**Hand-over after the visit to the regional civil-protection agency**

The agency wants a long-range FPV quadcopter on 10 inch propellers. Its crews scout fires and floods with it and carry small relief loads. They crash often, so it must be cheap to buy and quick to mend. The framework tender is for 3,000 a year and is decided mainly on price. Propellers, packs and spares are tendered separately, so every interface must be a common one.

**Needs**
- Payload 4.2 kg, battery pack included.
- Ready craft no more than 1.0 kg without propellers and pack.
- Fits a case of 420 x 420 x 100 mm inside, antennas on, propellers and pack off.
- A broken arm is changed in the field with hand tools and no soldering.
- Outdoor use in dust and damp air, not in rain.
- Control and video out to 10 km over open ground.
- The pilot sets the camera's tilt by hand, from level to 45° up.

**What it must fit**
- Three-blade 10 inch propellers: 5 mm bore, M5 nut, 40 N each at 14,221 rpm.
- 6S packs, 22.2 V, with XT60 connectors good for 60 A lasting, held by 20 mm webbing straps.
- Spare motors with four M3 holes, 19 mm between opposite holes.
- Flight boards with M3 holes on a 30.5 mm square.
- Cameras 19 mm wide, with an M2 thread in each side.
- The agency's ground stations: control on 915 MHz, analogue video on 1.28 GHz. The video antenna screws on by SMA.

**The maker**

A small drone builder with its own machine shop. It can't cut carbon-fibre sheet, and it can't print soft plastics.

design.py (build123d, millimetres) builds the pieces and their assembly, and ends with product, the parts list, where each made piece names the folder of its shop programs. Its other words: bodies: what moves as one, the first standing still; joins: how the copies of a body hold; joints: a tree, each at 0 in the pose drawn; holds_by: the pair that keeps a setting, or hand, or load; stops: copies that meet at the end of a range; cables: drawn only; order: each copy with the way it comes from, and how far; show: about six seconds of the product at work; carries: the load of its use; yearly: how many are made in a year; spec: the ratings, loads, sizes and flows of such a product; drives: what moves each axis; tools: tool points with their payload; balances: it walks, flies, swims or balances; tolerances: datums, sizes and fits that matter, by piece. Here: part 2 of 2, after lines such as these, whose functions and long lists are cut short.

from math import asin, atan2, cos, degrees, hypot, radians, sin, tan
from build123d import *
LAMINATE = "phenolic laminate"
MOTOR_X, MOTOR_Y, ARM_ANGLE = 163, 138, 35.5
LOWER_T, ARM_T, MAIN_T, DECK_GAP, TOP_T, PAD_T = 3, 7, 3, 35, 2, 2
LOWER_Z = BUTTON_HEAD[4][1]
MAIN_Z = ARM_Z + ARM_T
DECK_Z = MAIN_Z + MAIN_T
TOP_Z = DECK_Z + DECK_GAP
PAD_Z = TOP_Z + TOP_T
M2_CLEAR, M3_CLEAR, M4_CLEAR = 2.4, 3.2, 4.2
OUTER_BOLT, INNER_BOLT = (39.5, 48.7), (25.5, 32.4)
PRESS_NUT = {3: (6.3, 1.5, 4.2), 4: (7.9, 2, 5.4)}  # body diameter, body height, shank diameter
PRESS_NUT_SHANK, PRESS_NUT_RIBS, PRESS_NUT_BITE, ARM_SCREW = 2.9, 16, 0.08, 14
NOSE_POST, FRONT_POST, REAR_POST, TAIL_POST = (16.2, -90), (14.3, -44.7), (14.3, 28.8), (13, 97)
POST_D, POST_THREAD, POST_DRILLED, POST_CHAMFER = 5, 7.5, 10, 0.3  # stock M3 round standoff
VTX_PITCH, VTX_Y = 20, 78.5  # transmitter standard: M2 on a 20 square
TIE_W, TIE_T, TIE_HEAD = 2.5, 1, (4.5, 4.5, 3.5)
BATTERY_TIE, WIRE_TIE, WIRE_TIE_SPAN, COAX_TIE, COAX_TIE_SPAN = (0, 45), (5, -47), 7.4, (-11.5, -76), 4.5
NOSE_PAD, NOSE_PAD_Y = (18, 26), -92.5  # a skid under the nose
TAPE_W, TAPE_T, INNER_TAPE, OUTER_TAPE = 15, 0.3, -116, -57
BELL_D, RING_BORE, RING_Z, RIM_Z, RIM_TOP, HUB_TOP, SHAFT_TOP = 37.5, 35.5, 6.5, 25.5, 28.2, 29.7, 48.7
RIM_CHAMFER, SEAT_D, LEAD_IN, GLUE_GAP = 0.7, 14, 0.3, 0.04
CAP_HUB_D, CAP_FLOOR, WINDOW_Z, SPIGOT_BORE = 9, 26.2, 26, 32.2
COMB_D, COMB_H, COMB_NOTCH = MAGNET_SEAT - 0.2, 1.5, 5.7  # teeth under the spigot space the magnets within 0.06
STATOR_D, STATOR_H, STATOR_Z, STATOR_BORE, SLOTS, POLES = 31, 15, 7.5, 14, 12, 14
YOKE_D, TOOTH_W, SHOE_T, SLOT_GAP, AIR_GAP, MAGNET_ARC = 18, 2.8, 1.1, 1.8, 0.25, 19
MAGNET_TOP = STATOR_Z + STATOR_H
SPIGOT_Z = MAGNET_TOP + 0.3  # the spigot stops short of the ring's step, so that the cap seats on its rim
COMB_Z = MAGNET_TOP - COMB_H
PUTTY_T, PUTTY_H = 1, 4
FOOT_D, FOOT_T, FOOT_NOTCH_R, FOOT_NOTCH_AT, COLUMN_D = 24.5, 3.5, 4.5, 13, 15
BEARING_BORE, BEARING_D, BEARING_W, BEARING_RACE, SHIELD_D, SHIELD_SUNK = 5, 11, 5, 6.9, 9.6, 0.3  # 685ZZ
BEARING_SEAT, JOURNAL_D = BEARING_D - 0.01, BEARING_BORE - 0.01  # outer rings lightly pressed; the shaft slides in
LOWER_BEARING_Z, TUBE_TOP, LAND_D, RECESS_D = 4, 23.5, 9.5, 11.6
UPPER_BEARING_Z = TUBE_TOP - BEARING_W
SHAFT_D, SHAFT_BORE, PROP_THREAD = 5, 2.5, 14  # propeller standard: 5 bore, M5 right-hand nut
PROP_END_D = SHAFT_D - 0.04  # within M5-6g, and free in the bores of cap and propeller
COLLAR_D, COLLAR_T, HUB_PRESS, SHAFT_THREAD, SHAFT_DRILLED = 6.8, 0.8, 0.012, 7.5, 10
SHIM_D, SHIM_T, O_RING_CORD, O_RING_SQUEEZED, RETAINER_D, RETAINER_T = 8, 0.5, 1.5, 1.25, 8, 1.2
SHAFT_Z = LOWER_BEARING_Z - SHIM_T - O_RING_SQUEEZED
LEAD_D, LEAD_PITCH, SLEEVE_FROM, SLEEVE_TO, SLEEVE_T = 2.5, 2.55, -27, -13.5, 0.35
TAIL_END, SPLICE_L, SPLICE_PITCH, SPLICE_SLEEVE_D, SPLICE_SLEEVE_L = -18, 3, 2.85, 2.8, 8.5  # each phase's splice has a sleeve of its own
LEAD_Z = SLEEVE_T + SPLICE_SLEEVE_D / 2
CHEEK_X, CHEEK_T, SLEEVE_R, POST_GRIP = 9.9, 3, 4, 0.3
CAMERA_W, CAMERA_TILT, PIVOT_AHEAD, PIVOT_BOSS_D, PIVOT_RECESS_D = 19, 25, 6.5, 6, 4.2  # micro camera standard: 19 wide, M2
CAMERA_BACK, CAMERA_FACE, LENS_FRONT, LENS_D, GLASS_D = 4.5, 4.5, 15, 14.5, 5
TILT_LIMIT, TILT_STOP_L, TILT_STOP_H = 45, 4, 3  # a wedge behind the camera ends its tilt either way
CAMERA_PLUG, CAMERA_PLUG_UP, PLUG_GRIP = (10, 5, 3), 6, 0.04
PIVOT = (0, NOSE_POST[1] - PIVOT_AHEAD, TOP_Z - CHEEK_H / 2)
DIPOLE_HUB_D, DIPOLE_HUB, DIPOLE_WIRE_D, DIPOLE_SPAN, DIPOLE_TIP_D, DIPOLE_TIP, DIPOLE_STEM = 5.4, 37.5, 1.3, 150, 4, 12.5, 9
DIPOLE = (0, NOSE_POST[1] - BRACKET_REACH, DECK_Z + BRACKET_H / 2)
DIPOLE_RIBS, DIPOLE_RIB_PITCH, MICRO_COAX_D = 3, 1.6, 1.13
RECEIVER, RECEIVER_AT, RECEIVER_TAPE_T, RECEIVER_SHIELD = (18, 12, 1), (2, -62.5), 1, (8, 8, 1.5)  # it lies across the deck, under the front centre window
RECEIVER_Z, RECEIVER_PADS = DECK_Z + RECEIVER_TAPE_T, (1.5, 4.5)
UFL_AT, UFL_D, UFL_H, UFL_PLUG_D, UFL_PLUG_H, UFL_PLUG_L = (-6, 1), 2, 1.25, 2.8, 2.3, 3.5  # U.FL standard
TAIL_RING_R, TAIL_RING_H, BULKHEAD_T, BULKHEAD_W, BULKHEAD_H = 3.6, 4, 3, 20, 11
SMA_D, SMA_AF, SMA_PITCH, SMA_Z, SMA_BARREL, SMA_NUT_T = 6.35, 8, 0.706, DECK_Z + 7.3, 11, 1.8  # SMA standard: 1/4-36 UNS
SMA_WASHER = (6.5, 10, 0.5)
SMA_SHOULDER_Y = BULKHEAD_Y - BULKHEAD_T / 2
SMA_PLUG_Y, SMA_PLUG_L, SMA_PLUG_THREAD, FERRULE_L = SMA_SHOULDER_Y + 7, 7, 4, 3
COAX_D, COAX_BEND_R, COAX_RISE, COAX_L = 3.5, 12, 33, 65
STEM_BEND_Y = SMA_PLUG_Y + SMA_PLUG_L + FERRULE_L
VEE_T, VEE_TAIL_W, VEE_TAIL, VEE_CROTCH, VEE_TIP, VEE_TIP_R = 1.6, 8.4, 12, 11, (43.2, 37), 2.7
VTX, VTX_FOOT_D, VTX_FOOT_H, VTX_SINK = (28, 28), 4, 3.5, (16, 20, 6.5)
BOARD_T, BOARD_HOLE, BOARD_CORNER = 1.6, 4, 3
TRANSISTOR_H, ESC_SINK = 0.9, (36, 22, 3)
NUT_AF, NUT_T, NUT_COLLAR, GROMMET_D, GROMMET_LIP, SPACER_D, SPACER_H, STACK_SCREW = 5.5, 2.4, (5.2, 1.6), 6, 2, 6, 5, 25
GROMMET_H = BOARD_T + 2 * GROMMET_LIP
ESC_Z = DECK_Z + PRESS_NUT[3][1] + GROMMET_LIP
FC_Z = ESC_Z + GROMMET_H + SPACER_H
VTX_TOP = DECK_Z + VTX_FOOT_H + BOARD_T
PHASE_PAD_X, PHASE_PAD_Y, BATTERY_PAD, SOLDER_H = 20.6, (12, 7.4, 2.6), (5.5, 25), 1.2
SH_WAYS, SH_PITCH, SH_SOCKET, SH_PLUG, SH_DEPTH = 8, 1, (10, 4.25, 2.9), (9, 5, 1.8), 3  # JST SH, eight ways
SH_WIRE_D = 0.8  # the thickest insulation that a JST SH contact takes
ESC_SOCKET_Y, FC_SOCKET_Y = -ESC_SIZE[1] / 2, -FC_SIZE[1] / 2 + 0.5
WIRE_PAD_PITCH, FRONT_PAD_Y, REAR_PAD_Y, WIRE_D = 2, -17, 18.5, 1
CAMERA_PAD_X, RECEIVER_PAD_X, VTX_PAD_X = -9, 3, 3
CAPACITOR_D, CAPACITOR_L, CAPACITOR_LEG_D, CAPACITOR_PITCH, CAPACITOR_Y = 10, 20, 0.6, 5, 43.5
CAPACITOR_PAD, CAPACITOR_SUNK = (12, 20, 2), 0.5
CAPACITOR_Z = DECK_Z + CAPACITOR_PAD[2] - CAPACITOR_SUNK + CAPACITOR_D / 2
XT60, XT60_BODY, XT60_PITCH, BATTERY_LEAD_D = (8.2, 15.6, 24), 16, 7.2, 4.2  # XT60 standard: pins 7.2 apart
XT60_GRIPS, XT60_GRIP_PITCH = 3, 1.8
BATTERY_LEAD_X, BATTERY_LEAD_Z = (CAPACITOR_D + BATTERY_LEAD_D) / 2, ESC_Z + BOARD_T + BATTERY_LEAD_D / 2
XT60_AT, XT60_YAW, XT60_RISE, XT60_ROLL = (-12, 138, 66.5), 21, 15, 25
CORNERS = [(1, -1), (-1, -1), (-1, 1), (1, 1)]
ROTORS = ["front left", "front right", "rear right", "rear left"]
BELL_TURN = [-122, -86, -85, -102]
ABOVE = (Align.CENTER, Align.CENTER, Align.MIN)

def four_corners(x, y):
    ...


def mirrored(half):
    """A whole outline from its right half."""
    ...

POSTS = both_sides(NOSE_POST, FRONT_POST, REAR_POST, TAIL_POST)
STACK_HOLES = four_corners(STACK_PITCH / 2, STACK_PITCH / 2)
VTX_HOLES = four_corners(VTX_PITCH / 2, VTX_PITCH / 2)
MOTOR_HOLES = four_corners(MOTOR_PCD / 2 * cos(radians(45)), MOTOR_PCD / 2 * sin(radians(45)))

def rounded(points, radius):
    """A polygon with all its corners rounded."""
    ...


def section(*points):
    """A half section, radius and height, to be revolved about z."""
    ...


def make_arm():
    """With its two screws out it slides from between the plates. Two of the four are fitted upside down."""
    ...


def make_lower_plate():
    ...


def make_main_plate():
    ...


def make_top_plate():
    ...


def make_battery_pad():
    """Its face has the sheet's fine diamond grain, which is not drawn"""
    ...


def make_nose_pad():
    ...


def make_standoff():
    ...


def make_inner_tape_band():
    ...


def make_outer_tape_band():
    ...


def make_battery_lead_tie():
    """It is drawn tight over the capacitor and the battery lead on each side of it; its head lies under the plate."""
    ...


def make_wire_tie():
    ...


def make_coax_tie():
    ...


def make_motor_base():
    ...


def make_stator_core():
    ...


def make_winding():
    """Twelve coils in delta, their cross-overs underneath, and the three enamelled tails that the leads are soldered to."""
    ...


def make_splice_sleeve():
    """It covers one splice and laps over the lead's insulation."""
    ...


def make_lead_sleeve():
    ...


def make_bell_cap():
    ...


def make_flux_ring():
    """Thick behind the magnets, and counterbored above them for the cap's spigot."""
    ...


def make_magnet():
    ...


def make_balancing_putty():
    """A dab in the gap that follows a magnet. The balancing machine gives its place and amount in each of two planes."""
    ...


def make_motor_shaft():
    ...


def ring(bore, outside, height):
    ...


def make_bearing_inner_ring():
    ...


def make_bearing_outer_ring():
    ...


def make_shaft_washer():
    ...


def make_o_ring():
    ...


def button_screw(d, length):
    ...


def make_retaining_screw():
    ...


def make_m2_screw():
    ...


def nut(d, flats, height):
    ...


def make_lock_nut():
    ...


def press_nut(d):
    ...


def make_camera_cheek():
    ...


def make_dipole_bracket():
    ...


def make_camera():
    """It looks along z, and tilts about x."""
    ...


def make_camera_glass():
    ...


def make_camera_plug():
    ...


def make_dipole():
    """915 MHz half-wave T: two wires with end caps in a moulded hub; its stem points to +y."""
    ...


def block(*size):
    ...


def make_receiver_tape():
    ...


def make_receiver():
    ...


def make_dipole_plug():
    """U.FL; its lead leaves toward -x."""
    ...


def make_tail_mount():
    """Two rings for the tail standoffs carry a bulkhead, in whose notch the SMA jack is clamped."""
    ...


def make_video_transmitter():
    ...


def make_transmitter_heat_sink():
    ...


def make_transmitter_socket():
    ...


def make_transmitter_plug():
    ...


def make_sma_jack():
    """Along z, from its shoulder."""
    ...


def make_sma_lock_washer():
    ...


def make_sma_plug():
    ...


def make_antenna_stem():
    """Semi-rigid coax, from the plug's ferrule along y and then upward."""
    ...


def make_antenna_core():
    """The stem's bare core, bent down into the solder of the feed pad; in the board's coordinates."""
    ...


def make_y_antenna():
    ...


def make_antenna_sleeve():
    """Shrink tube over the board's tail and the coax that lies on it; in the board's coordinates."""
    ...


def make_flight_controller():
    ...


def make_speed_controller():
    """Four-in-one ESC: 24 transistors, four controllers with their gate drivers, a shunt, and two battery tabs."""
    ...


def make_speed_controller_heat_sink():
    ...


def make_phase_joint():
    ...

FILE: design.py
def sh_socket(width, plug_width):
    """Its mouth looks to -y at y = 0; its board lies at z = 0, above it."""
    with BuildPart() as socket:
        Box(width, *SH_SOCKET[1:], align=(Align.CENTER, Align.MIN, Align.MAX))
        with Locations((0, 0, -SH_SOCKET[2] / 2)):
            Box(plug_width, 2 * SH_DEPTH, SH_PLUG[2], mode=Mode.SUBTRACT)
    return socket.part


def sh_plug(socket_width, width):
    with BuildPart() as plug:
        with Locations((0, SH_DEPTH, -SH_SOCKET[2] / 2)):
            Box(width + PLUG_GRIP, *SH_PLUG[1:], align=(Align.CENTER, Align.MAX, Align.CENTER))
            with Locations((0, -SH_PLUG[1], 0)):
                Box(socket_width, 1, SH_PLUG[2] + 0.6, align=(Align.CENTER, Align.MIN, Align.CENTER))
    return plug.part


def make_harness_socket():
    return sh_socket(SH_SOCKET[0], SH_PLUG[0])


def make_harness_plug():
    return sh_plug(SH_SOCKET[0], SH_PLUG[0])


def make_grommet():
    with BuildPart() as grommet:
        Cylinder(GROMMET_D / 2, GROMMET_H, align=ABOVE)
        chamfer(grommet.edges().filter_by(GeomType.CIRCLE), 0.4)
        revolve(section((BOARD_HOLE / 2, GROMMET_LIP), (GROMMET_D, GROMMET_LIP), (GROMMET_D, GROMMET_LIP + BOARD_T), (BOARD_HOLE / 2, GROMMET_LIP + BOARD_T)),
                Axis.Z, mode=Mode.SUBTRACT)
        Hole(1.5)
    return grommet.part


def make_capacitor():
    """It lies along y. Its legs are cranked down to the underside of the battery tabs, so that they give as the board floats."""
    drop, crank = ESC_Z - CAPACITOR_LEG_D / 2 - CAPACITOR_Z, -CAPACITOR_L / 2 - 3
    with BuildPart() as can:
        with Locations(Plane.XZ):
            Cylinder(CAPACITOR_D / 2, CAPACITOR_L)
        fillet(can.edges().filter_by(GeomType.CIRCLE), 0.6)
        for x in (CAPACITOR_PITCH / 2, -CAPACITOR_PITCH / 2):
            with BuildLine() as leg:
                FilletPolyline((x, -CAPACITOR_L / 2, 0), (x, crank, 0), (x, crank, drop), (x, BATTERY_PAD[1] - 1 - CAPACITOR_Y, drop), radius=1.2)
            with BuildSketch(Plane(leg.line @ 0, z_dir=leg.line % 0)):
                Circle(CAPACITOR_LEG_D / 2)
            sweep()
    return can.part


def make_capacitor_pad():
    return block(*CAPACITOR_PAD)


def make_battery_plug():
    """XT60 with its lead cover; the leads come in at z = 0, and minus lies on the bevelled +y side."""
    t, w, length = XT60
    outline = mirrored([(t / 2, -w / 2), (t / 2, w / 2 - 2.6), (t / 2 - 2.6, w / 2)])
    with BuildPart() as plug:
        extrude(rounded(outline, 1.2), length)
        chamfer(plug.edges().group_by(Axis.Z)[0], 0.6)
        with BuildSketch(Plane.XY.offset(length - XT60_BODY)):  # seam between cover and body
            Rectangle(2 * t, 2 * w)
            add(offset(rounded(outline, 1.2), -0.3, mode=Mode.PRIVATE), mode=Mode.SUBTRACT)
        extrude(amount=0.4, mode=Mode.SUBTRACT)
        with Locations(*[(0, side * w / 2, (k + 1) * XT60_GRIP_PITCH) for side in (1, -1) for k in range(XT60_GRIPS)]):  # finger grips on the cover
            Box(t, 0.6, 0.6, mode=Mode.SUBTRACT)
        with BuildSketch(Plane.XY.offset(length)):
            add(offset(rounded(outline, 1.2), -0.8, mode=Mode.PRIVATE))
            with GridLocations(0, XT60_PITCH, 1, 2):
                Circle(1.75, mode=Mode.SUBTRACT)
        extrude(amount=-7.5, mode=Mode.SUBTRACT)
        with GridLocations(0, XT60_PITCH, 1, 2):
            Cylinder(BATTERY_LEAD_D / 2 + 0.3, 4, align=ABOVE, mode=Mode.SUBTRACT)
    return plug.part


# ---------------------------------------------------------------- places
def up(z):
    return Location((0, 0, z))


def under(x, y, z):
    """The place of a screw that goes in from below."""
    return Location((x, y, z), (180, 0, 0))


MOTORS = [Location((sx * MOTOR_X, sy * MOTOR_Y, MAIN_Z), (0, 0, degrees(atan2(sy * sin(radians(ARM_ANGLE)), sx * cos(radians(ARM_ANGLE))))))
          for sx, sy in CORNERS]
ARMS = [motor * (up(-ARM_T) if sx == sy else under(0, 0, 0)) for motor, (sx, sy) in zip(MOTORS, CORNERS)]
BELLS = [Location((sx * MOTOR_X, sy * MOTOR_Y, MAIN_Z), (0, 0, turn)) for (sx, sy), turn in zip(CORNERS, BELL_TURN)]
NOSE_SIDES = [Location((side * NOSE_POST[0], NOSE_POST[1], 0)) * Location((0, 0, 0), (0, 90 - 90 * side, 0)) for side in (1, -1)]
CAMERA = Location(PIVOT, (90 - CAMERA_TILT, 0, 0))
SMA = Location((0, 0, SMA_Z), (-90, 0, 0))
VEE = (Location((0, STEM_BEND_Y, SMA_Z + COAX_BEND_R), (COAX_RISE, 0, 0)) * Location((0, COAX_L, -COAX_BEND_R - COAX_D / 2 - VEE_T)))
PLUG = Location(XT60_AT, (0, 0, XT60_YAW)) * Location((0, 0, 0), (XT60_RISE - 90, 0, 180 - XT60_ROLL))
SOCKETS = [Location((0, ESC_SOCKET_Y, ESC_Z)), Location((0, FC_SOCKET_Y, FC_Z))]
VTX_SOCKET = Location((0, VTX_Y - VTX[1] / 2, VTX_TOP), (0, 180, 0))
RECEIVER_TOP = Location((*RECEIVER_AT, RECEIVER_Z + RECEIVER[2]))
UFL = RECEIVER_TOP * Location(UFL_AT)
PUTTY_DABS = [Location((0, 0, z), (0, 0, turn + MAGNET_ARC / 2)) for z, turn in ((STATOR_Z, 0), (COMB_Z - PUTTY_H - 0.5, 180))]
PHASE_PADS = [(sx * PHASE_PAD_X, sy * y, ESC_Z + BOARD_T) for sx, sy in CORNERS for y in PHASE_PAD_Y]

if __name__ == "__main__":
    arm, standoff, cheek, bracket = make_arm(), make_standoff(), make_camera_cheek(), make_dipole_bracket()
    base, core, winding, sleeve = make_motor_base(), make_stator_core(), make_winding(), make_lead_sleeve()
    cap, flux_ring, magnet, shaft = make_bell_cap(), make_flux_ring(), make_magnet(), make_motor_shaft()
    inner_ring, outer_ring, washer, o_ring = make_bearing_inner_ring(), make_bearing_outer_ring(), make_shaft_washer(), make_o_ring()
    retainer, m2_screw, m3_nut, grommet = make_retaining_screw(), make_m2_screw(), make_lock_nut(), make_grommet()
    deck_screw, motor_screw, stack_screw = button_screw(3, 8), button_screw(3, 10), button_screw(3, STACK_SCREW)
    inner_screw, outer_screw, inner_nut, outer_nut = button_screw(3, ARM_SCREW), button_screw(4, ARM_SCREW), press_nut(3), press_nut(4)
    inner_tape, outer_tape, spacer = make_inner_tape_band(), make_outer_tape_band(), ring(M3_CLEAR, SPACER_D, SPACER_H)
    socket, plug, joint = make_harness_socket(), make_harness_plug(), make_phase_joint()
    splice_sleeve, putty = make_splice_sleeve(), make_balancing_putty()
    assembly = Compound(children=[
        up(MAIN_Z) * make_main_plate(),  # Main plate-1
        up(LOWER_Z) * make_lower_plate(),  # Lower plate-1
        up(TOP_Z) * make_top_plate(),  # Top plate-1
        up(PAD_Z) * make_battery_pad(),  # Battery pad-1
        Location((0, NOSE_PAD_Y, MAIN_Z - PAD_T)) * make_nose_pad(),  # Nose pad-1
        *[place * arm for place in ARMS],  # Arm
        *[Location((x, y, DECK_Z)) * outer_nut for x, y in four_corners(*OUTER_BOLT)],  # Outer press nut
        *[Location((x, y, DECK_Z)) * inner_nut for x, y in four_corners(*INNER_BOLT)],  # Inner press nut
        *[under(x, y, LOWER_Z) * outer_screw for x, y in four_corners(*OUTER_BOLT)],  # Outer arm screw, thread lock
        *[under(x, y, LOWER_Z) * inner_screw for x, y in four_corners(*INNER_BOLT)],  # Inner arm screw, thread lock
        *[Location((x, y, DECK_Z)) * standoff for x, y in POSTS],  # Standoff
        *[under(x, y, MAIN_Z) * deck_screw for x, y in POSTS],  # Standoff screw, thread lock
        *[Location((x, y, PAD_Z)) * deck_screw for x, y in POSTS],  # Top screw, thread lock
        *[motor * base for motor in MOTORS],  # Motor base
        *[motor * under(x, y, -ARM_T) * motor_screw for motor in MOTORS for x, y in MOTOR_HOLES],  # Motor screw, thread lock
        *[motor * up(STATOR_Z) * core for motor in MOTORS],  # Stator core
        *[motor * winding for motor in MOTORS],  # Stator winding
        *[motor * Location((SLEEVE_TO, k * SPLICE_PITCH, LEAD_Z), (0, -90, 0)) * splice_sleeve for motor in MOTORS for k in (-1, 0, 1)],  # Splice sleeve
        *[motor * sleeve for motor in MOTORS],  # Lead sleeve
        *[motor * up(z) * outer_ring for motor in MOTORS for z in (LOWER_BEARING_Z, UPPER_BEARING_Z)],  # Bearing outer ring
        *[bell * up(z) * inner_ring for bell in BELLS for z in (LOWER_BEARING_Z, UPPER_BEARING_Z)],  # Bearing inner ring
        *[bell * shaft for bell in BELLS],  # Motor shaft
        *[bell * cap for bell in BELLS],  # Bell cap
        *[bell * up(RING_Z) * flux_ring for bell in BELLS],  # Rotor flux ring
        *[bell * Location((0, 0, STATOR_Z), (0, 0, 360 * k / POLES - MAGNET_ARC / 2)) * magnet for bell in BELLS for k in range(POLES)],  # Rotor magnet
        *[bell * dab * putty for bell in BELLS for dab in PUTTY_DABS],  # Balancing putty
        *[bell * up(LOWER_BEARING_Z - SHIM_T) * washer for bell in BELLS],  # Shaft washer
        *[bell * up(SHAFT_Z + O_RING_SQUEEZED / 2) * o_ring for bell in BELLS],  # Preload O-ring
        *[bell * under(0, 0, SHAFT_Z) * retainer for bell in BELLS],  # Retaining screw, thread lock
        *[motor * Location((INNER_TAPE, 0, 0)) * inner_tape for motor in MOTORS],  # Inner tape band
        *[motor * Location((OUTER_TAPE, 0, 0)) * outer_tape for motor in MOTORS],  # Outer tape band
        *[under(x, y, MAIN_Z) * stack_screw for x, y in STACK_HOLES],  # Stack screw, thread lock
        *[Location((x, y, DECK_Z)) * inner_nut for x, y in STACK_HOLES],  # Stack base nut
        *[Location((x, y, z - GROMMET_LIP)) * grommet for z in (ESC_Z, FC_Z) for x, y in STACK_HOLES],  # Grommet
        *[Location((x, y, ESC_Z + BOARD_T + GROMMET_LIP)) * spacer for x, y in STACK_HOLES],  # Stack spacer
        *[Location((x, y, FC_Z + BOARD_T + GROMMET_LIP)) * m3_nut for x, y in STACK_HOLES],  # Stack top nut
        up(ESC_Z) * make_speed_controller(),  # Speed controller-1
        up(ESC_Z + BOARD_T + TRANSISTOR_H) * make_speed_controller_heat_sink(),  # Speed controller heat sink-1
        *[Location(pad) * joint for pad in PHASE_PADS],  # Phase terminal
        up(FC_Z) * make_flight_controller(),  # Flight controller-1
        *[place * socket for place in SOCKETS],  # Harness socket
        *[place * plug for place in SOCKETS],  # Harness plug
        Location((0, CAPACITOR_Y, CAPACITOR_Z)) * make_capacitor(),  # Capacitor-1
        Location((0, CAPACITOR_Y, DECK_Z)) * make_capacitor_pad(),  # Capacitor pad-1
        PLUG * make_battery_plug(),  # Battery plug-1
        Location((*BATTERY_TIE, MAIN_Z)) * make_battery_lead_tie(),  # Battery lead tie-1
        Location((*WIRE_TIE, MAIN_Z)) * make_wire_tie(),  # Wire tie-1
        Location((*COAX_TIE, MAIN_Z)) * make_coax_tie(),  # Coax tie-1
        *[up(PIVOT[2]) * side * cheek for side in NOSE_SIDES],  # Camera cheek
        CAMERA * make_camera(),  # Camera-1
        CAMERA * up(LENS_FRONT - 2) * make_camera_glass(),  # Camera glass-1
        CAMERA * Location((0, CAMERA_PLUG_UP, -CAMERA_BACK)) * make_camera_plug(),  # Camera plug-1
        *[Location((side * (CHEEK_X + CHEEK_T), *PIVOT[1:]), (0, side * 90, 0)) * m2_screw for side in (1, -1)],  # Camera screw, nylon patch
        *[up(DIPOLE[2]) * side * bracket for side in NOSE_SIDES],  # Dipole bracket
        Location(DIPOLE) * make_dipole(),  # Dipole antenna-1
        Location((*RECEIVER_AT, DECK_Z)) * make_receiver_tape(),  # Receiver tape-1
        Location((*RECEIVER_AT, RECEIVER_Z)) * make_receiver(),  # Receiver-1
        UFL * make_dipole_plug(),  # Dipole plug-1
        up(DECK_Z) * make_tail_mount(),  # Tail mount-1
        Location((0, VTX_Y, DECK_Z)) * make_video_transmitter(),  # Video transmitter-1
        Location((0, VTX_Y + 2, VTX_TOP)) * make_transmitter_heat_sink(),  # Transmitter heat sink-1
        VTX_SOCKET * make_transmitter_socket(),  # Transmitter socket-1
        VTX_SOCKET * make_transmitter_plug(),  # Transmitter plug-1
        *[under(x, VTX_Y + y, MAIN_Z) * m2_screw for x, y in VTX_HOLES],  # Transmitter screw, thread lock
        SMA * up(SMA_SHOULDER_Y) * make_sma_jack(),  # SMA jack-1
        SMA * up(SMA_SHOULDER_Y + BULKHEAD_T) * make_sma_lock_washer(),  # SMA lock washer-1
        SMA * up(SMA_SHOULDER_Y + BULKHEAD_T + SMA_WASHER[2]) * nut(SMA_D, SMA_AF, SMA_NUT_T),  # SMA nut-1
        SMA * up(SMA_PLUG_Y) * make_sma_plug(),  # SMA plug-1
        Location((0, STEM_BEND_Y, SMA_Z)) * make_antenna_stem(),  # Antenna stem-1
        VEE * make_antenna_core(),  # Antenna core-1
        VEE * make_y_antenna(),  # Y antenna-1
        VEE * make_antenna_sleeve(),  # Antenna sleeve-1
    ])


# ---------------------------------------------------------------- cables
def cable(d, colour, points, start, end, bodies=()):
    """A lead through points, with its heading at both ends; bodies names the body of its first points."""
    p = [Vector(*q) for q in points]
    ways = [Vector(*start), *[(b - a) / (b - a).length ** 2 + (c - b) / (c - b).length ** 2 for a, b, c in zip(p, p[1:], p[2:])], Vector(*end)]
    on = list(bodies) + ["frame"] * len(p)
    return {"d": d, "finish": f"{colour} plastic",
            "through": [[body, [round(v, 2) for v in q], [round(v, 3) for v in way.normalized()]] for body, q, way in zip(on, p, ways)]}


def at(place, *point):
    return tuple((place * Location(point)).position)


def heading(place, *way):
    return tuple(Vector(at(place, *way)) - place.position)


# From the inner tape band round the outer press nut to the speed controller, in the rear left quarter; plan and height above the deck.
PHASE_WAYS = [[(48.5, 57, 1.4), (37.6, 53.9, 1.5), (28.6, 46, 2), (24, 35, 4), (22.8, 23, 7.6)],
              [(47.6, 59.4, 1.4), (36.6, 56.3, 1.5), (26.6, 47.6, 2.8), (22.2, 35, 6.6), (21.4, 19, 11)],
              [(46.7, 61.8, 1.4), (35.6, 58.6, 1.6), (24.7, 48.8, 4.2), (20.8, 35, 9.2), (21, 16, 13.6)]]


def motor_leads():
    for sx, sy in CORNERS:
        for k, way, pad_y, slope in zip((-1, 0, 1), PHASE_WAYS, PHASE_PAD_Y, (0.2, 0.95, 1)):
            stations = (OUTER_TAPE + TAPE_W / 2, OUTER_TAPE, INNER_TAPE + TAPE_W / 2, INNER_TAPE - TAPE_W / 2 + 1, INNER_TAPE - TAPE_W / 2 - 1)
            points = [at(MOTORS[3], u, k * SPLICE_PITCH, LEAD_Z) for u in (TAIL_END, SLEEVE_FROM + 2, SLEEVE_FROM - 1)]
            points += [at(MOTORS[3], u, k * LEAD_PITCH, LEAD_Z) for u in stations] + [(x, y, DECK_Z + z) for x, y, z in way]
            points.append((PHASE_PAD_X, pad_y + 1, ESC_Z + BOARD_T + 2 * SOLDER_H - 0.4))
            start = heading(MOTORS[3], -1, 0, 0)
            yield cable(LEAD_D, "black", [(sx * x, sy * y, z) for x, y, z in points], (sx * start[0], sy * start[1], 0), (0, -sy, -slope))


def battery_leads():
    """From the tabs along the capacitor, under the tie, over the transmitter and out through the tail's fork."""
    ways = {"red": (-1, [(-6.8, 63, 28.5), (-7.1, 77, 35.5), (-6.4, 100, 40), (-4.5, 117, 49), (-5.7, 127, 57)]),
            "black": (1, [(4.8, 63, 28.5), (1.2, 77, 35.5), (0.6, 97, 42), (-2, 113, 53), (-7.5, 125, 63)])}
    for colour, (side, way) in ways.items():
        ends = [at(PLUG, 0, side * XT60_PITCH / 2, z) for z in (-1, 4)]
        tied = [(side * BATTERY_LEAD_X, BATTERY_TIE[1] + dy, BATTERY_LEAD_Z) for dy in (-4 * TIE_W, -TIE_W, TIE_W / 2)]
        yield cable(BATTERY_LEAD_D, colour, [(side * BATTERY_LEAD_X, BATTERY_PAD[1], BATTERY_LEAD_Z), *tied, *way, *ends], (0, 1, 0), heading(PLUG, 0, 0, 1))


def signal_leads():
    top = FC_Z + BOARD_T + WIRE_D / 2

    def tied(k):
        """The kth of the seven wires that lie side by side under the tie."""
        return [(WIRE_TIE[0] + (k - 3) * (WIRE_TIE_SPAN - WIRE_D) / 6, WIRE_TIE[1] + dy, DECK_Z + WIRE_D / 2) for dy in (-TIE_W, -TIE_W / 2, TIE_W / 2, TIE_W)]

    for k, colour in enumerate(("yellow", "black", "red")):  # camera: video, ground, 5 V, with a loop of slack for its tilt
        x, pad = (k - 1) * 1.25, CAMERA_PAD_X + k * WIRE_PAD_PITCH
        start = at(CAMERA, x, CAMERA_PLUG_UP, -CAMERA_BACK - CAMERA_PLUG[1] / 2)
        yield cable(WIRE_D, colour, [start, (x + 3, -76, 39), (x + 8, -58, 38), (x + 5, -54, 29.5), (x + 1.6, -56.2, 22), *tied(k), (x - 2, -35.5, 25),
                                     (pad, -25, top + 0.5), (pad, FRONT_PAD_Y, top)], heading(CAMERA, 0, 0, -1), (0, 1, 0), ["camera"])
    for k, colour in enumerate(("white", "yellow", "red", "black")):  # receiver: two serial wires, 5 V, ground
        x, pad = tied(k + 3)[0][0], RECEIVER_PAD_X + k * WIRE_PAD_PITCH
        soldered = [at(RECEIVER_TOP, RECEIVER_PADS[0] + k * WIRE_PAD_PITCH, y, WIRE_D / 2) for y in (RECEIVER_PADS[1], RECEIVER[1] / 2)]
        yield cable(WIRE_D, colour, [*soldered, *tied(k + 3), (x, -35.5, 25), (pad, -25, top + 0.5), (pad, FRONT_PAD_Y, top)], (0, 1, 0), (0, 1, 0))
    for k, colour in enumerate(("white", "yellow", "red", "black")):  # transmitter: control, video, 9 V, ground; over the capacitor
        pad, x = VTX_PAD_X + k * WIRE_PAD_PITCH, (k - 1.5) * SH_PITCH
        start, end = (pad, REAR_PAD_Y, FC_Z + BOARD_T + SH_WIRE_D / 2), at(VTX_SOCKET, -x, SH_DEPTH - SH_PLUG[1], -SH_SOCKET[2] / 2)
        yield cable(SH_WIRE_D, colour, [start, (pad - 1, 27, top + 0.5), (1.2 * x + 0.5, 41, 30.5), (1.1 * x, 52, 28.8), end], (0, 1, 0), (0, 1, 0))
    for k, colour in enumerate(("black", "red", "white", "white", "white", "white", "yellow", "green")):  # stack harness
        x = ((SH_WAYS - 1) / 2 - k) * SH_PITCH
        low, high = [at(socket, x, SH_DEPTH - SH_PLUG[1], -SH_SOCKET[2] / 2) for socket in SOCKETS]
        yield cable(SH_WIRE_D, colour, [low, (x, low[1] - 6, (low[2] + high[2]) / 2), high], (0, -1, 0), (0, 1, 0))
    # dipole: a slack bow under the camera lets the brackets flex and slide; behind the tie a second one keeps all pull off the U.FL plug
    held = [(COAX_TIE[0], COAX_TIE[1] + dy, DECK_Z + MICRO_COAX_D / 2) for dy in (-TIE_W, -TIE_W / 2, TIE_W / 2)]
    end = at(UFL, -UFL_PLUG_L, 0, UFL_PLUG_H - MICRO_COAX_D / 2 - 0.2)
    yield cable(MICRO_COAX_D, "black", [(0, DIPOLE[1] + DIPOLE_STEM, DIPOLE[2]), (2.6, -101.4, 19), (2.8, -95, 16.8), (-9.4, -84, 15.8), *held,
                                        (-12.6, -71.3, 16), (-13.3, -66.8, 17.1), (-11.5, -63.1, 18.2), end], (0, 1, 0), (1, 0, 0))


# ---------------------------------------------------------------- product
def copies(name, first, last=None):
    return [f"{name}-{k}" for k in range(first, (last or first) + 1)]


def of_motor(name, n, count=1):
    return copies(name, (n - 1) * count + 1, n * count)


def thread(male, d, pitch, start, end):
    return {"male": male, "d": d, "pitch": pitch, "from": list(start), "to": list(end)}


def bought_press_nut(d, pitch):
    return {"bought": f"knurled press nut M{d} for 3 mm laminate", "material": "free-cutting steel 11SMnPb30", "finish": "zinc steel",
            "threads": [thread(False, d, pitch, (0, 0, PRESS_NUT[d][1]), (0, 0, -PRESS_NUT_SHANK))]}


def put(names, way=None, travel=None, **more):
    return {"put": names, **({"from": list(way), "travel": travel} if way else {}), **more}


UP, DOWN, AFT, FORE = (0, 0, 1), (0, 0, -1), (0, 1, 0), (0, -1, 0)

def motor_steps(n):
    lower, upper = zip(of_motor("Bearing outer ring", n, 2), of_motor("Bearing inner ring", n, 2))
    return {"group": f"motor {n}", "steps": [
        put(of_motor("Motor base", n)), put(list(lower), DOWN, 12), put(list(upper), UP, 8),
        {"group": f"stator {n}", "steps": [put(of_motor("Stator core", n)), put(of_motor("Stator winding", n), in_place="wound"),
                                           *[put([sleeve], heading(MOTORS[n - 1], -1, 0, 0), 8) for sleeve in of_motor("Splice sleeve", n, 3)],
                                           put(of_motor("Lead sleeve", n), heading(MOTORS[n - 1], -1, 0, 0), 12)]},
        put([f"@stator {n}"], UP, 30),
        {"group": f"bell {n}", "steps": [put(of_motor("Bell cap", n)), put(of_motor("Motor shaft", n), DOWN, 30),
                                         put(of_motor("Rotor flux ring", n), DOWN, 25), put(of_motor("Rotor magnet", n, POLES), DOWN, 20),
                                         # the cured bell is balanced in two planes to grade G6.3 at full speed: 0.1 g mm in each
                                         put(of_motor("Balancing putty", n, 2), in_place="poured")]},
        put([f"@bell {n}"], UP, 30), put(of_motor("Shaft washer", n), DOWN, 8), put(of_motor("Preload O-ring", n), DOWN, 8),
        put(of_motor("Retaining screw, thread lock", n), DOWN, 12)]}


def motor_joins(n):
    [base], [core], [cap], [flux_ring] = (of_motor(name, n) for name in ("Motor base", "Stator core", "Bell cap", "Rotor flux ring"))
    return [*[[outer, base, "press"] for outer in of_motor("Bearing outer ring", n, 2)],  # with retaining compound, which holds them when hot
            # the shaft slides into both inner rings; the O-ring's preload nips the upper one between the collar and its balls
            [of_motor("Bearing inner ring", n, 2)[1], f"Motor shaft-{n}", "press"],
            [core, base, "glue"], [f"Stator winding-{n}", core, "glue"],  # the coils are wound on the teeth and varnished
            *[[sleeve, f"{name}-{n}", "glue"] for sleeve in of_motor("Splice sleeve", n, 3) for name in ("Stator winding", "Lead sleeve")],  # shrunk on
            [f"Motor shaft-{n}", cap, "press"], [flux_ring, cap, "glue"],  # the light press takes retaining compound too; the propeller's nut clamps the hub on the collar
            *[[magnet, flux_ring, "glue"] for magnet in of_motor("Rotor magnet", n, POLES)],  # north and south in turn, each pushed home in its notch of the cap
            *[[dab, flux_ring, "glue"] for dab in of_motor("Balancing putty", n, 2)],
            [f"Inner tape band-{n}", f"Arm-{n}", "glue"], [f"Outer tape band-{n}", f"Arm-{n}", "glue"],
            *[[f"{name}-{n}", "Main plate-1", "press"] for name in ("Outer press nut", "Inner press nut", "Stack base nut")],
            [f"Grommet-{n}", "Speed controller-1", "snap"], [f"Grommet-{n + 4}", "Flight controller-1", "snap"]]  # squeezed through the holes


PLATE = {"material": LAMINATE, "finish": "#3a3a3d plastic"}
SOFT_BLACK = {"material": "TPU", "finish": "#2e2e30 plastic"}
ESC_UNIT = "4-in-1 sensorless brushless speed controller 80 A 3-6S 25.2 V with current sensor and heat sink"
VTX_UNIT = "video transmitter 1.2 GHz 0.8 W, 7 to 26 V"
CAMERA_UNIT = "micro FPV camera 19 mm, 5 V 0.6 W"
STEM_UNIT = "semi-rigid coax RG402 with SMA plug"
TIES = ["Battery lead tie-1", "Wire tie-1", "Coax tie-1"]
TILT_RANGE = [-TILT_LIMIT - CAMERA_TILT, TILT_LIMIT - CAMERA_TILT]  # flown from level to 45 up; the cheeks are alike, so it goes as far down
FULL_RPM, FULL_THRUST = 14221, 40  # each rotor at full throttle on 6S with a 1050 three-blade propeller; newtons

product = {
    "name": "Inch FPV quadcopter",
    "yearly": 3000,
    "pieces": {
        "Main plate": {"folder": "main_plate", **PLATE},
        "Lower plate": {"folder": "lower_plate", **PLATE},
        "Top plate": {"folder": "top_plate", **PLATE},
        "Arm": {"folder": "arm", **PLATE},
        "Battery pad": {"folder": "battery_pad", "material": "rubber EPDM", "finish": "black rubber"},
        "Nose pad": {"folder": "nose_pad", "material": "rubber EPDM", "finish": "black rubber"},
        "Motor base": {"folder": "motor_base", "material": "aluminium 7075-T6", "finish": "black anodised aluminium"},
        # 6061 doesn't crack in the damp under the lasting stress of the shaft's press fit, about 140 MPa
        "Bell cap": {"folder": "bell_cap", "material": "aluminium 6061-T6", "finish": "#d8323c anodised aluminium"},
        "Rotor flux ring": {"folder": "flux_ring", "material": "mild steel S235", "finish": "#2b2b2e paint"},
        "Motor shaft": {"folder": "motor_shaft", "material": "stainless steel 420", "finish": "stainless steel"},
        "Camera cheek": {"folder": "camera_cheek", **SOFT_BLACK},
        "Dipole bracket": {"folder": "dipole_bracket", **SOFT_BLACK},
        "Tail mount": {"folder": "tail_mount", **SOFT_BLACK},
        "Flight controller": {"folder": "flight_controller", "material": "FR4", "finish": "black plastic"},
        "Y antenna": {"folder": "y_antenna", "material": "FR4", "finish": "black plastic"},
        "Standoff": {"bought": f"round aluminium standoff M3 x {DECK_GAP}, female both ends", "material": "aluminium 6061-T6", "finish": "black anodised aluminium",
                     "threads": [thread(False, 3, 0.5, (0, 0, z), (0, 0, z + way * POST_THREAD)) for z, way in ((0, 1), (DECK_GAP, -1))]},
        "Outer press nut": bought_press_nut(4, 0.7),
        "Inner press nut": bought_press_nut(3, 0.5),
        "Outer arm screw, thread lock": {"bought": f"ISO7380 M4x{ARM_SCREW}", "finish": "nickel steel"},
        "Inner arm screw, thread lock": {"bought": f"ISO7380 M3x{ARM_SCREW}", "finish": "nickel steel"},
        "Standoff screw, thread lock": {"bought": "ISO7380 M3x8", "finish": "nickel steel"},
        "Top screw, thread lock": {"bought": "ISO7380 M3x8", "finish": "#8a8380 steel"},
        "Motor screw, thread lock": {"bought": "ISO7380 M3x10", "finish": "nickel steel"},
        "Stack screw, thread lock": {"bought": f"ISO7380 M3x{STACK_SCREW}", "finish": "nickel steel"},
        "Camera screw, nylon patch": {"bought": "ISO4762 M2x6", "finish": "blackened steel"},
        "Transmitter screw, thread lock": {"bought": "ISO4762 M2x6", "finish": "blackened steel"},
        "Stack base nut": bought_press_nut(3, 0.5),
        "Stack top nut": {"bought": "ISO10511 M3", "finish": "blackened steel"},
        "Stack spacer": {"bought": "nylon spacer 3.2 x 6 x 5", "material": "PA6", "finish": "black plastic"},
        "Grommet": {"bought": "M3 flight stack grommet", "material": "silicone", "finish": "yellow plastic"},
        "Stator core": {"bought": "brushless motor stator 3115, 12 slots, 0.2 mm laminations, epoxy coated",
                        "material": "electrical steel M270-35A", "finish": "#27402f paint", "grams": 39},
        "Stator winding": {"bought": "class H enamelled copper wire, wound for 900 KV, 25.2 V 50 A, 77 A peak", "material": "copper", "finish": "copper", "grams": 17},
        "Splice sleeve": {"bought": "thin-wall shrink tube 3.2 mm", "material": "TPE", "finish": "black rubber"},
        "Lead sleeve": {"bought": "adhesive-lined shrink tube 6 mm", "material": "TPE", "finish": "black rubber"},
        "Bearing outer ring": {"bought": "BEARING 685"},
        "Bearing inner ring": {"bought": "BEARING 685"},
        "Rotor magnet": {"bought": "N52H arc magnet 15 x 5.6 x 1.25", "material": "NdFeB", "finish": "nickel steel", "grams": 0.75},
        "Balancing putty": {"bought": "two-part epoxy resin for balancing", "material": "resin", "finish": "#2f5fa8 plastic"},
        "Shaft washer": {"bought": "brass shim washer 5 x 8 x 0.5, picked from 0.4 to 0.8", "material": "brass C260", "finish": "brass"},
        "Preload O-ring": {"bought": f"ORING {SHAFT_D}x{O_RING_CORD}", "material": "rubber NBR"},
        "Retaining screw, thread lock": {"bought": "wafer head socket screw M3x6, 12.9", "material": "alloy steel 42CrMo4", "finish": "blackened steel",
                                         "threads": [thread(True, 3, 0.5, (0, 0, 0), (0, 0, -6))]},
        "Inner tape band": {"bought": "cloth harness tape 15 mm", "material": "fabric", "finish": "#2a2a2c fabric"},
        "Outer tape band": {"bought": "cloth harness tape 15 mm wide", "material": "fabric", "finish": "#2a2a2c fabric"},
        "Speed controller": {"bought": ESC_UNIT, "material": "FR4", "finish": "black plastic", "grams": 15},
        "Speed controller heat sink": {"bought": ESC_UNIT, "material": "aluminium 6063-T6", "finish": "black anodised aluminium", "grams": 4.5},
        "Phase terminal": {"bought": ESC_UNIT, "material": "copper", "finish": "tin", "grams": 0.1},  # a pad with the solder that holds its lead
        "Harness socket": {"bought": "JST SH socket SM08B-SRSS-TB", "material": "PA6", "finish": "white plastic"},
        "Harness plug": {"bought": "JST SH plug SHR-08V", "material": "PA6", "finish": "white plastic"},
        "Capacitor": {"bought": "low-ESR electrolytic capacitor 1000 uF 35 V", "finish": "black plastic", "grams": 2.5},
        "Capacitor pad": {"bought": "double-sided foam tape 12 x 2", "material": "foam", "finish": "black rubber"},
        "Battery plug": {"bought": "XT60 plug with lead cover, 60 A", "material": "PA6", "finish": "#f5c945 plastic", "grams": 4.5},
        "Battery lead tie": {"bought": "cable tie 2.5 x 150, UV black", "material": "PA6", "finish": "black plastic"},
        "Wire tie": {"bought": "cable tie 2.5 x 100, UV black", "material": "PA6", "finish": "black plastic"},
        "Coax tie": {"bought": "cable tie 2.5 x 80, UV black", "material": "PA6", "finish": "black plastic"},
        # the camera's two threads are brass inserts in its case
        "Camera": {"bought": CAMERA_UNIT, "material": "ABS", "finish": "black plastic", "grams": 7.5,
                   "threads": [thread(False, 2, 0.4, (s * CAMERA_W / 2, 0, 0), (s * (CAMERA_W / 2 - 3.5), 0, 0)) for s in (1, -1)]},
        "Camera glass": {"bought": CAMERA_UNIT, "material": "glass", "finish": "#46507a glass", "grams": 0.2},
        "Camera plug": {"bought": "camera plug, 1.25 pitch", "material": "PA6", "finish": "#eeeadc plastic"},
        "Dipole antenna": {"bought": "915 MHz T dipole antenna with U.FL lead", "material": "PVC", "finish": "#2e2e30 plastic", "grams": 3.5},
        "Dipole plug": {"bought": "U.FL plug for 1.13 coax", "material": "phosphor bronze", "finish": "brass"},
        "Receiver": {"bought": "915 MHz radio receiver, 5 V 0.5 W", "material": "FR4", "finish": "#1f5a45 plastic", "grams": 1},
        "Receiver tape": {"bought": "double-sided foam tape 12 x 1", "material": "foam", "finish": "black rubber"},
        "Video transmitter": {"bought": VTX_UNIT, "material": "FR4", "finish": "#1f5a45 plastic", "grams": 7,
                              "threads": [thread(False, 2, 0.4, (x, y, 0), (x, y, VTX_FOOT_H + BOARD_T)) for x, y in VTX_HOLES]},
        "Transmitter heat sink": {"bought": VTX_UNIT, "material": "aluminium 6063-T6", "finish": "black anodised aluminium", "grams": 4},
        "Transmitter socket": {"bought": VTX_UNIT, "material": "PA6", "finish": "white plastic", "grams": 0.1},
        "Transmitter plug": {"bought": "JST SH plug SHR-04V", "material": "PA6", "finish": "white plastic"},
        "SMA jack": {"bought": VTX_UNIT, "material": "brass C360", "finish": "brass", "grams": 2.5,
                     "threads": [thread(True, SMA_D, SMA_PITCH, (0, 0, 0), (0, 0, SMA_BARREL))]},
        "SMA lock washer": {"bought": "toothed lock washer for SMA bulkhead", "material": "phosphor bronze", "finish": "brass"},
        "SMA nut": {"bought": "SMA bulkhead nut 1/4-36", "material": "brass C360", "finish": "brass",
                    "threads": [thread(False, SMA_D, SMA_PITCH, (0, 0, 0), (0, 0, SMA_NUT_T))]},
        "SMA plug": {"bought": STEM_UNIT, "material": "brass C360", "finish": "brass", "grams": 2.5,
                     "threads": [thread(False, SMA_D, SMA_PITCH, (0, 0, 0), (0, 0, SMA_PLUG_THREAD))]},
        "Antenna stem": {"bought": STEM_UNIT, "material": "copper", "finish": "black plastic", "grams": 3},
        "Antenna core": {"bought": STEM_UNIT, "material": "copper", "finish": "tin"},
        "Antenna sleeve": {"bought": "adhesive-lined shrink tube 8 mm", "material": "TPE", "finish": "black rubber"},
    },
    "bodies": {
        "frame": ["Main plate-1"],
        **{f"{rotor} bell": [copy for name, count in (("Bell cap", 1), ("Motor shaft", 1), ("Rotor flux ring", 1), ("Rotor magnet", POLES),
                                                      ("Balancing putty", 2), ("Bearing inner ring", 2), ("Shaft washer", 1), ("Preload O-ring", 1),
                                                      ("Retaining screw, thread lock", 1)) for copy in of_motor(name, n, count)]
           for n, rotor in enumerate(ROTORS, 1)},
        "camera": ["Camera-1", "Camera glass-1", "Camera plug-1", *copies("Camera screw, nylon patch", 1, 2)],
    },
    "joins": [
        *[join for n in range(1, 5) for join in motor_joins(n)],
        ["Battery pad-1", "Top plate-1", "glue"], ["Nose pad-1", "Main plate-1", "glue"],  # adhesive backing
        *[[tape, piece, "glue"] for tape, held in (("Receiver tape-1", "Receiver-1"), ("Capacitor pad-1", "Capacitor-1")) for piece in (held, "Main plate-1")],
        *[[f"{name}-{n}", f"Standoff-{n}", "press"] for name in ("Camera cheek", "Dipole bracket") for n in (1, 2)],
        *[["Dipole antenna-1", f"Dipole bracket-{n}", "press"] for n in (1, 2)],
        *[["Tail mount-1", post, "press"] for post in copies("Standoff", 7, 8)],
        ["Harness socket-1", "Speed controller-1", "solder"], ["Harness socket-2", "Flight controller-1", "solder"],  # reflowed with their boards
        # the plugs are keyed, hold by their friction locks and pull out by hand
        *[[f"Harness plug-{n}", f"Harness socket-{n}", "press"] for n in (1, 2)], ["Camera plug-1", "Camera-1", "press"],
        ["Transmitter plug-1", "Transmitter socket-1", "press"], ["Dipole plug-1", "Receiver-1", "press"],
        ["Capacitor-1", "Speed controller-1", "solder"],
        ["Y antenna-1", "Antenna stem-1", "solder"], ["Y antenna-1", "Antenna core-1", "solder"], ["Antenna sleeve-1", "Y antenna-1", "glue"],
        *[[tie, "Main plate-1", "tie"] for tie in TIES],
    ],
    "joints": [
        *[{"name": f"{rotor} rotor", "type": "hinge", "on": "frame", "moves": f"{rotor} bell", "at": at(bell, 0, 0, STATOR_Z), "axis": UP}
          for rotor, bell in zip(ROTORS, BELLS)],
        {"name": "camera tilt", "type": "hinge", "on": "frame", "moves": "camera", "at": PIVOT, "axis": [-1, 0, 0],
         "range": TILT_RANGE, "holds_by": ["Camera cheek-1", "Camera-1"]},
    ],
    "stops": [{"joint": "camera tilt", "at": end, "between": ["Camera-1", "Camera cheek-1"]} for end in TILT_RANGE],
    # Rated is the motor's torque at 50 A, peak that at 77 A; each channel of the speed controller bears 80 A.
    "drives": [{"joint": f"{rotor} rotor", "by": [f"Stator core-{n}", f"Rotor flux ring-{n}"], "rated": 0.5, "peak": 0.74, "speed": 6 * FULL_RPM}
               for n, rotor in enumerate(ROTORS, 1)],
    "tools": [{"on": "Battery pad-1", "at": [0, 0, PAD_Z + PAD_T], "payload_kg": 4.2}],
    "carries": [{"on": ["Battery pad-1"], "newtons": 42}],
    "balances": True,  # it flies once propellers, their nuts and a strapped-on battery are fitted
    # Battery rail: 6S pack, 22.2 V (25.2 full), XT60 and two 12 AWG leads to the speed controller's tabs and the capacitor.
    # It carries about 15 A in a hover with the pack alone and 54 A with the payload. The flight controller reads the speed controller's shunt, and its
    # current limiter eases all four throttles to hold the pack to 60 A lasting (5.5 kg of thrust) and 120 A for 5 s (8.7 kg, and 33 K of rise in the leads).
    # Phases: speed controller, 80 A a motor, so any one takes its peak in a manoeuvre; three 16 AWG silicone leads on each arm to the winding.
    # It reads the rotor by back EMF and brakes it electrically.
    # Stack harness: ground, battery (0.5 A), four throttle signals, current, telemetry; speed controller to flight controller.
    # 5 V 1 A, flight controller's converter: camera (video, ground, 5 V) and receiver (two serial wires, 5 V, ground); 3.3 V for its own sensors.
    # The same rail feeds a keyed socket for the buyer's GPS and compass (serial port and I2C) and two switched pads for a buzzer.
    # 9 V 1 A, flight controller's converter: video transmitter (control, video, 9 V, ground).
    # Aerials: receiver to dipole by 1.13 coax; transmitter to Y antenna by its SMA stem.
    # Stop: disarming by radio, or loss of signal, stops all four drives; pulling the XT60 isolates the craft. It has no switch, fuse or brake.
    "cables": [*motor_leads(), *battery_leads(), *signal_leads()],
    "order": [
        put(["Main plate-1"]),
        put(copies("Outer press nut", 1, 4) + copies("Inner press nut", 1, 4) + copies("Stack base nut", 1, 4), UP, 5),
        put(copies("Stack screw, thread lock", 1, 4), DOWN, 30),
        put(copies("Standoff screw, thread lock", 1, 8), DOWN, 12), put(copies("Standoff", 1, 8), UP, 10),
        *[put([arm], DOWN, 10) for arm in copies("Arm", 1, 4)], put(["Lower plate-1"], DOWN, 10),
        put(copies("Outer arm screw, thread lock", 1, 4) + copies("Inner arm screw, thread lock", 1, 4), DOWN, 20),
        *[step for n in range(1, 5) for step in (motor_steps(n), put([f"@motor {n}"], UP, 10), put(of_motor("Motor screw, thread lock", n, 4), DOWN, 14))],
        {"group": "speed controller", "steps": [put(["Speed controller-1", "Speed controller heat sink-1", *copies("Phase terminal", 1, 12)]),
                                                put(["Harness socket-1"], DOWN, 5), put(["Capacitor-1"], DOWN, 10),
                                                put(copies("Grommet", 1, 4), UP, 8), put(["Harness plug-1"], FORE, 6)]},
        put(["Capacitor pad-1"], UP, 10), put(["@speed controller"], UP, 40), put(copies("Stack spacer", 1, 4), UP, 18),
        {"group": "flight controller", "steps": [put(["Flight controller-1"]), put(["Harness socket-2"], DOWN, 5), put(copies("Grommet", 5, 8), UP, 8)]},
        put(["@flight controller"], UP, 25), put(copies("Stack top nut", 1, 4), UP, 8), put(["Harness plug-2"], FORE, 6), put(["Battery plug-1"], UP, 20),
        put(["Tail mount-1"], UP, 38), put(["Video transmitter-1", "Transmitter heat sink-1", "Transmitter socket-1", "SMA jack-1"], UP, 38),
        put(["Transmitter plug-1"], FORE, 5),
        put(copies("Transmitter screw, thread lock", 1, 4), DOWN, 10), put(["SMA lock washer-1"], AFT, 18), put(["SMA nut-1"], AFT, 18),
        {"group": "video antenna", "steps": [put(["Antenna stem-1", "Antenna core-1", "SMA plug-1"]), put(["Antenna sleeve-1"], in_place="threaded"),
                                             put(["Y antenna-1"], heading(VEE, 0, 1, 0), 15)]},
        put(["@video antenna"], AFT, 12), put(["Receiver tape-1"], UP, 10), put(["Receiver-1"], UP, 10),
        {"group": "dipole", "steps": [put(["Dipole antenna-1"]), put(["Dipole bracket-1"], (1, 0, 0), 70), put(["Dipole bracket-2"], (-1, 0, 0), 70)]},
        put(["@dipole"], UP, 38), put(["Dipole plug-1"], UP, 5),
        {"group": "camera", "steps": [put(["Camera-1", "Camera glass-1"]), put(["Camera plug-1"], heading(CAMERA, 0, 0, -1), 6),
                                      put(["Camera cheek-1"], (1, 0, 0), 8), put(["Camera cheek-2"], (-1, 0, 0), 8),
                                      put(["Camera screw, nylon patch-1"], (1, 0, 0), 14), put(["Camera screw, nylon patch-2"], (-1, 0, 0), 14)]},
        put(["@camera"], UP, 25),
        put(copies("Inner tape band", 1, 4) + copies("Outer tape band", 1, 4), in_place="wound"), put(TIES, in_place="tied"),
        put(["Top plate-1"], UP, 10), put(copies("Top screw, thread lock", 1, 8), UP, 12), put(["Battery pad-1"], UP, 8), put(["Nose pad-1"], DOWN, 8),
    ],
    "show": [
        {"move": {"camera tilt": -CAMERA_TILT}, "seconds": 0.7},
        {"move": {"camera tilt": TILT_RANGE[1]}, "seconds": 0.9},
        {"move": {"camera tilt": 0}, "seconds": 0.5},
        *[{"move": {f"{rotor} rotor": sx * sy * turn for rotor, (sx, sy) in zip(ROTORS, CORNERS)}, "seconds": seconds, "steady": True}
          for turn, seconds in ((360, 1.5), (1800, 2.5))],
    ],
    # At their limits these bands put stator and magnets 0.12 off centre, against the air gap of 0.25, and leave the hub 0.005 to 0.019 of interference.
    "tolerances": {
        "Motor base": {"general": "ISO 2768-mK", "datums": [[0, FOOT_NOTCH_AT / 2, 0], [0, BEARING_SEAT / 2, TUBE_TOP - BEARING_W / 2]],
                       "features": [{"at": [0, 0, TUBE_TOP - BEARING_W / 2], "size": "JS6"},
                                    {"at": [0, 0, LOWER_BEARING_Z + BEARING_W / 2], "size": "JS6", "position": 0.02},
                                    {"at": [0, (STATOR_BORE - GLUE_GAP) / 2, STATOR_Z + STATOR_H / 2], "size": "js7", "position": 0.02},
                                    *[{"at": [0, (LAND_D + BEARING_SEAT) / 4, z], "place": 0.03} for z in (LOWER_BEARING_Z + BEARING_W, UPPER_BEARING_Z)]]},
        "Motor shaft": {"general": "ISO 2768-mK", "datums": [[0, (JOURNAL_D + COLLAR_D) / 4, TUBE_TOP], [0, JOURNAL_D / 2, UPPER_BEARING_Z]],
                        "features": [{"at": [0, JOURNAL_D / 2, UPPER_BEARING_Z], "size": "js5"},
                                     {"at": [0, (SHAFT_D + HUB_PRESS) / 2, CAP_FLOOR], "size": "js5", "position": 0.01},
                                     {"at": [0, PROP_END_D / 2, SHAFT_TOP - PROP_THREAD - 2], "size": "h8"},
                                     {"at": [0, JOURNAL_D / 2 - 2 * LEAD_IN, SHAFT_Z], "place": 0.03}]},
        "Bell cap": {"general": "ISO 2768-mK", "datums": [[0, (RING_BORE + BELL_D) / 4, RIM_Z], [0, SHAFT_D / 2, CAP_FLOOR]],
                     "features": [{"at": [0, 0, CAP_FLOOR], "size": "JS6"},
                                  {"at": [0, (RING_BORE - GLUE_GAP) / 2, (SPIGOT_Z + RIM_Z) / 2], "size": "js7", "position": 0.02},
                                  *[{"at": [(SPIGOT_BORE + COMB_D) / 4 - LEAD_IN, side * COMB_NOTCH / 2, MAGNET_TOP - COMB_H / 3], "place": 0.03} for side in (1, -1)]]},
        "Rotor flux ring": {"general": "ISO 2768-mK", "datums": [[0, (RING_BORE + BELL_D) / 4, RIM_Z - RING_Z], [0, RING_BORE / 2, (SPIGOT_Z + RIM_Z) / 2 - RING_Z]],
                            "features": [{"at": [0, 0, (SPIGOT_Z + RIM_Z) / 2 - RING_Z], "size": "JS7"},
                                         {"at": [0, 0, STATOR_H / 2], "size": "JS7", "position": 0.02},
                                         {"at": [0, BELL_D / 2, STATOR_H / 2], "size": "js9", "position": 0.02}]},
    },
    "spec": {
        "grams": 800,
        "volts": 22.2, "use": "outdoor", "rpm": FULL_RPM,
        "loads": [{"on": f"Motor shaft-{n}", "newtons": FULL_THRUST, "way": UP} for n in range(1, 5)],
        "mates": [["Main plate-1", "holes 30.5"], ["Motor base-1", "PCD 19"], ["Motor shaft-1", "M5"]],
    },
}
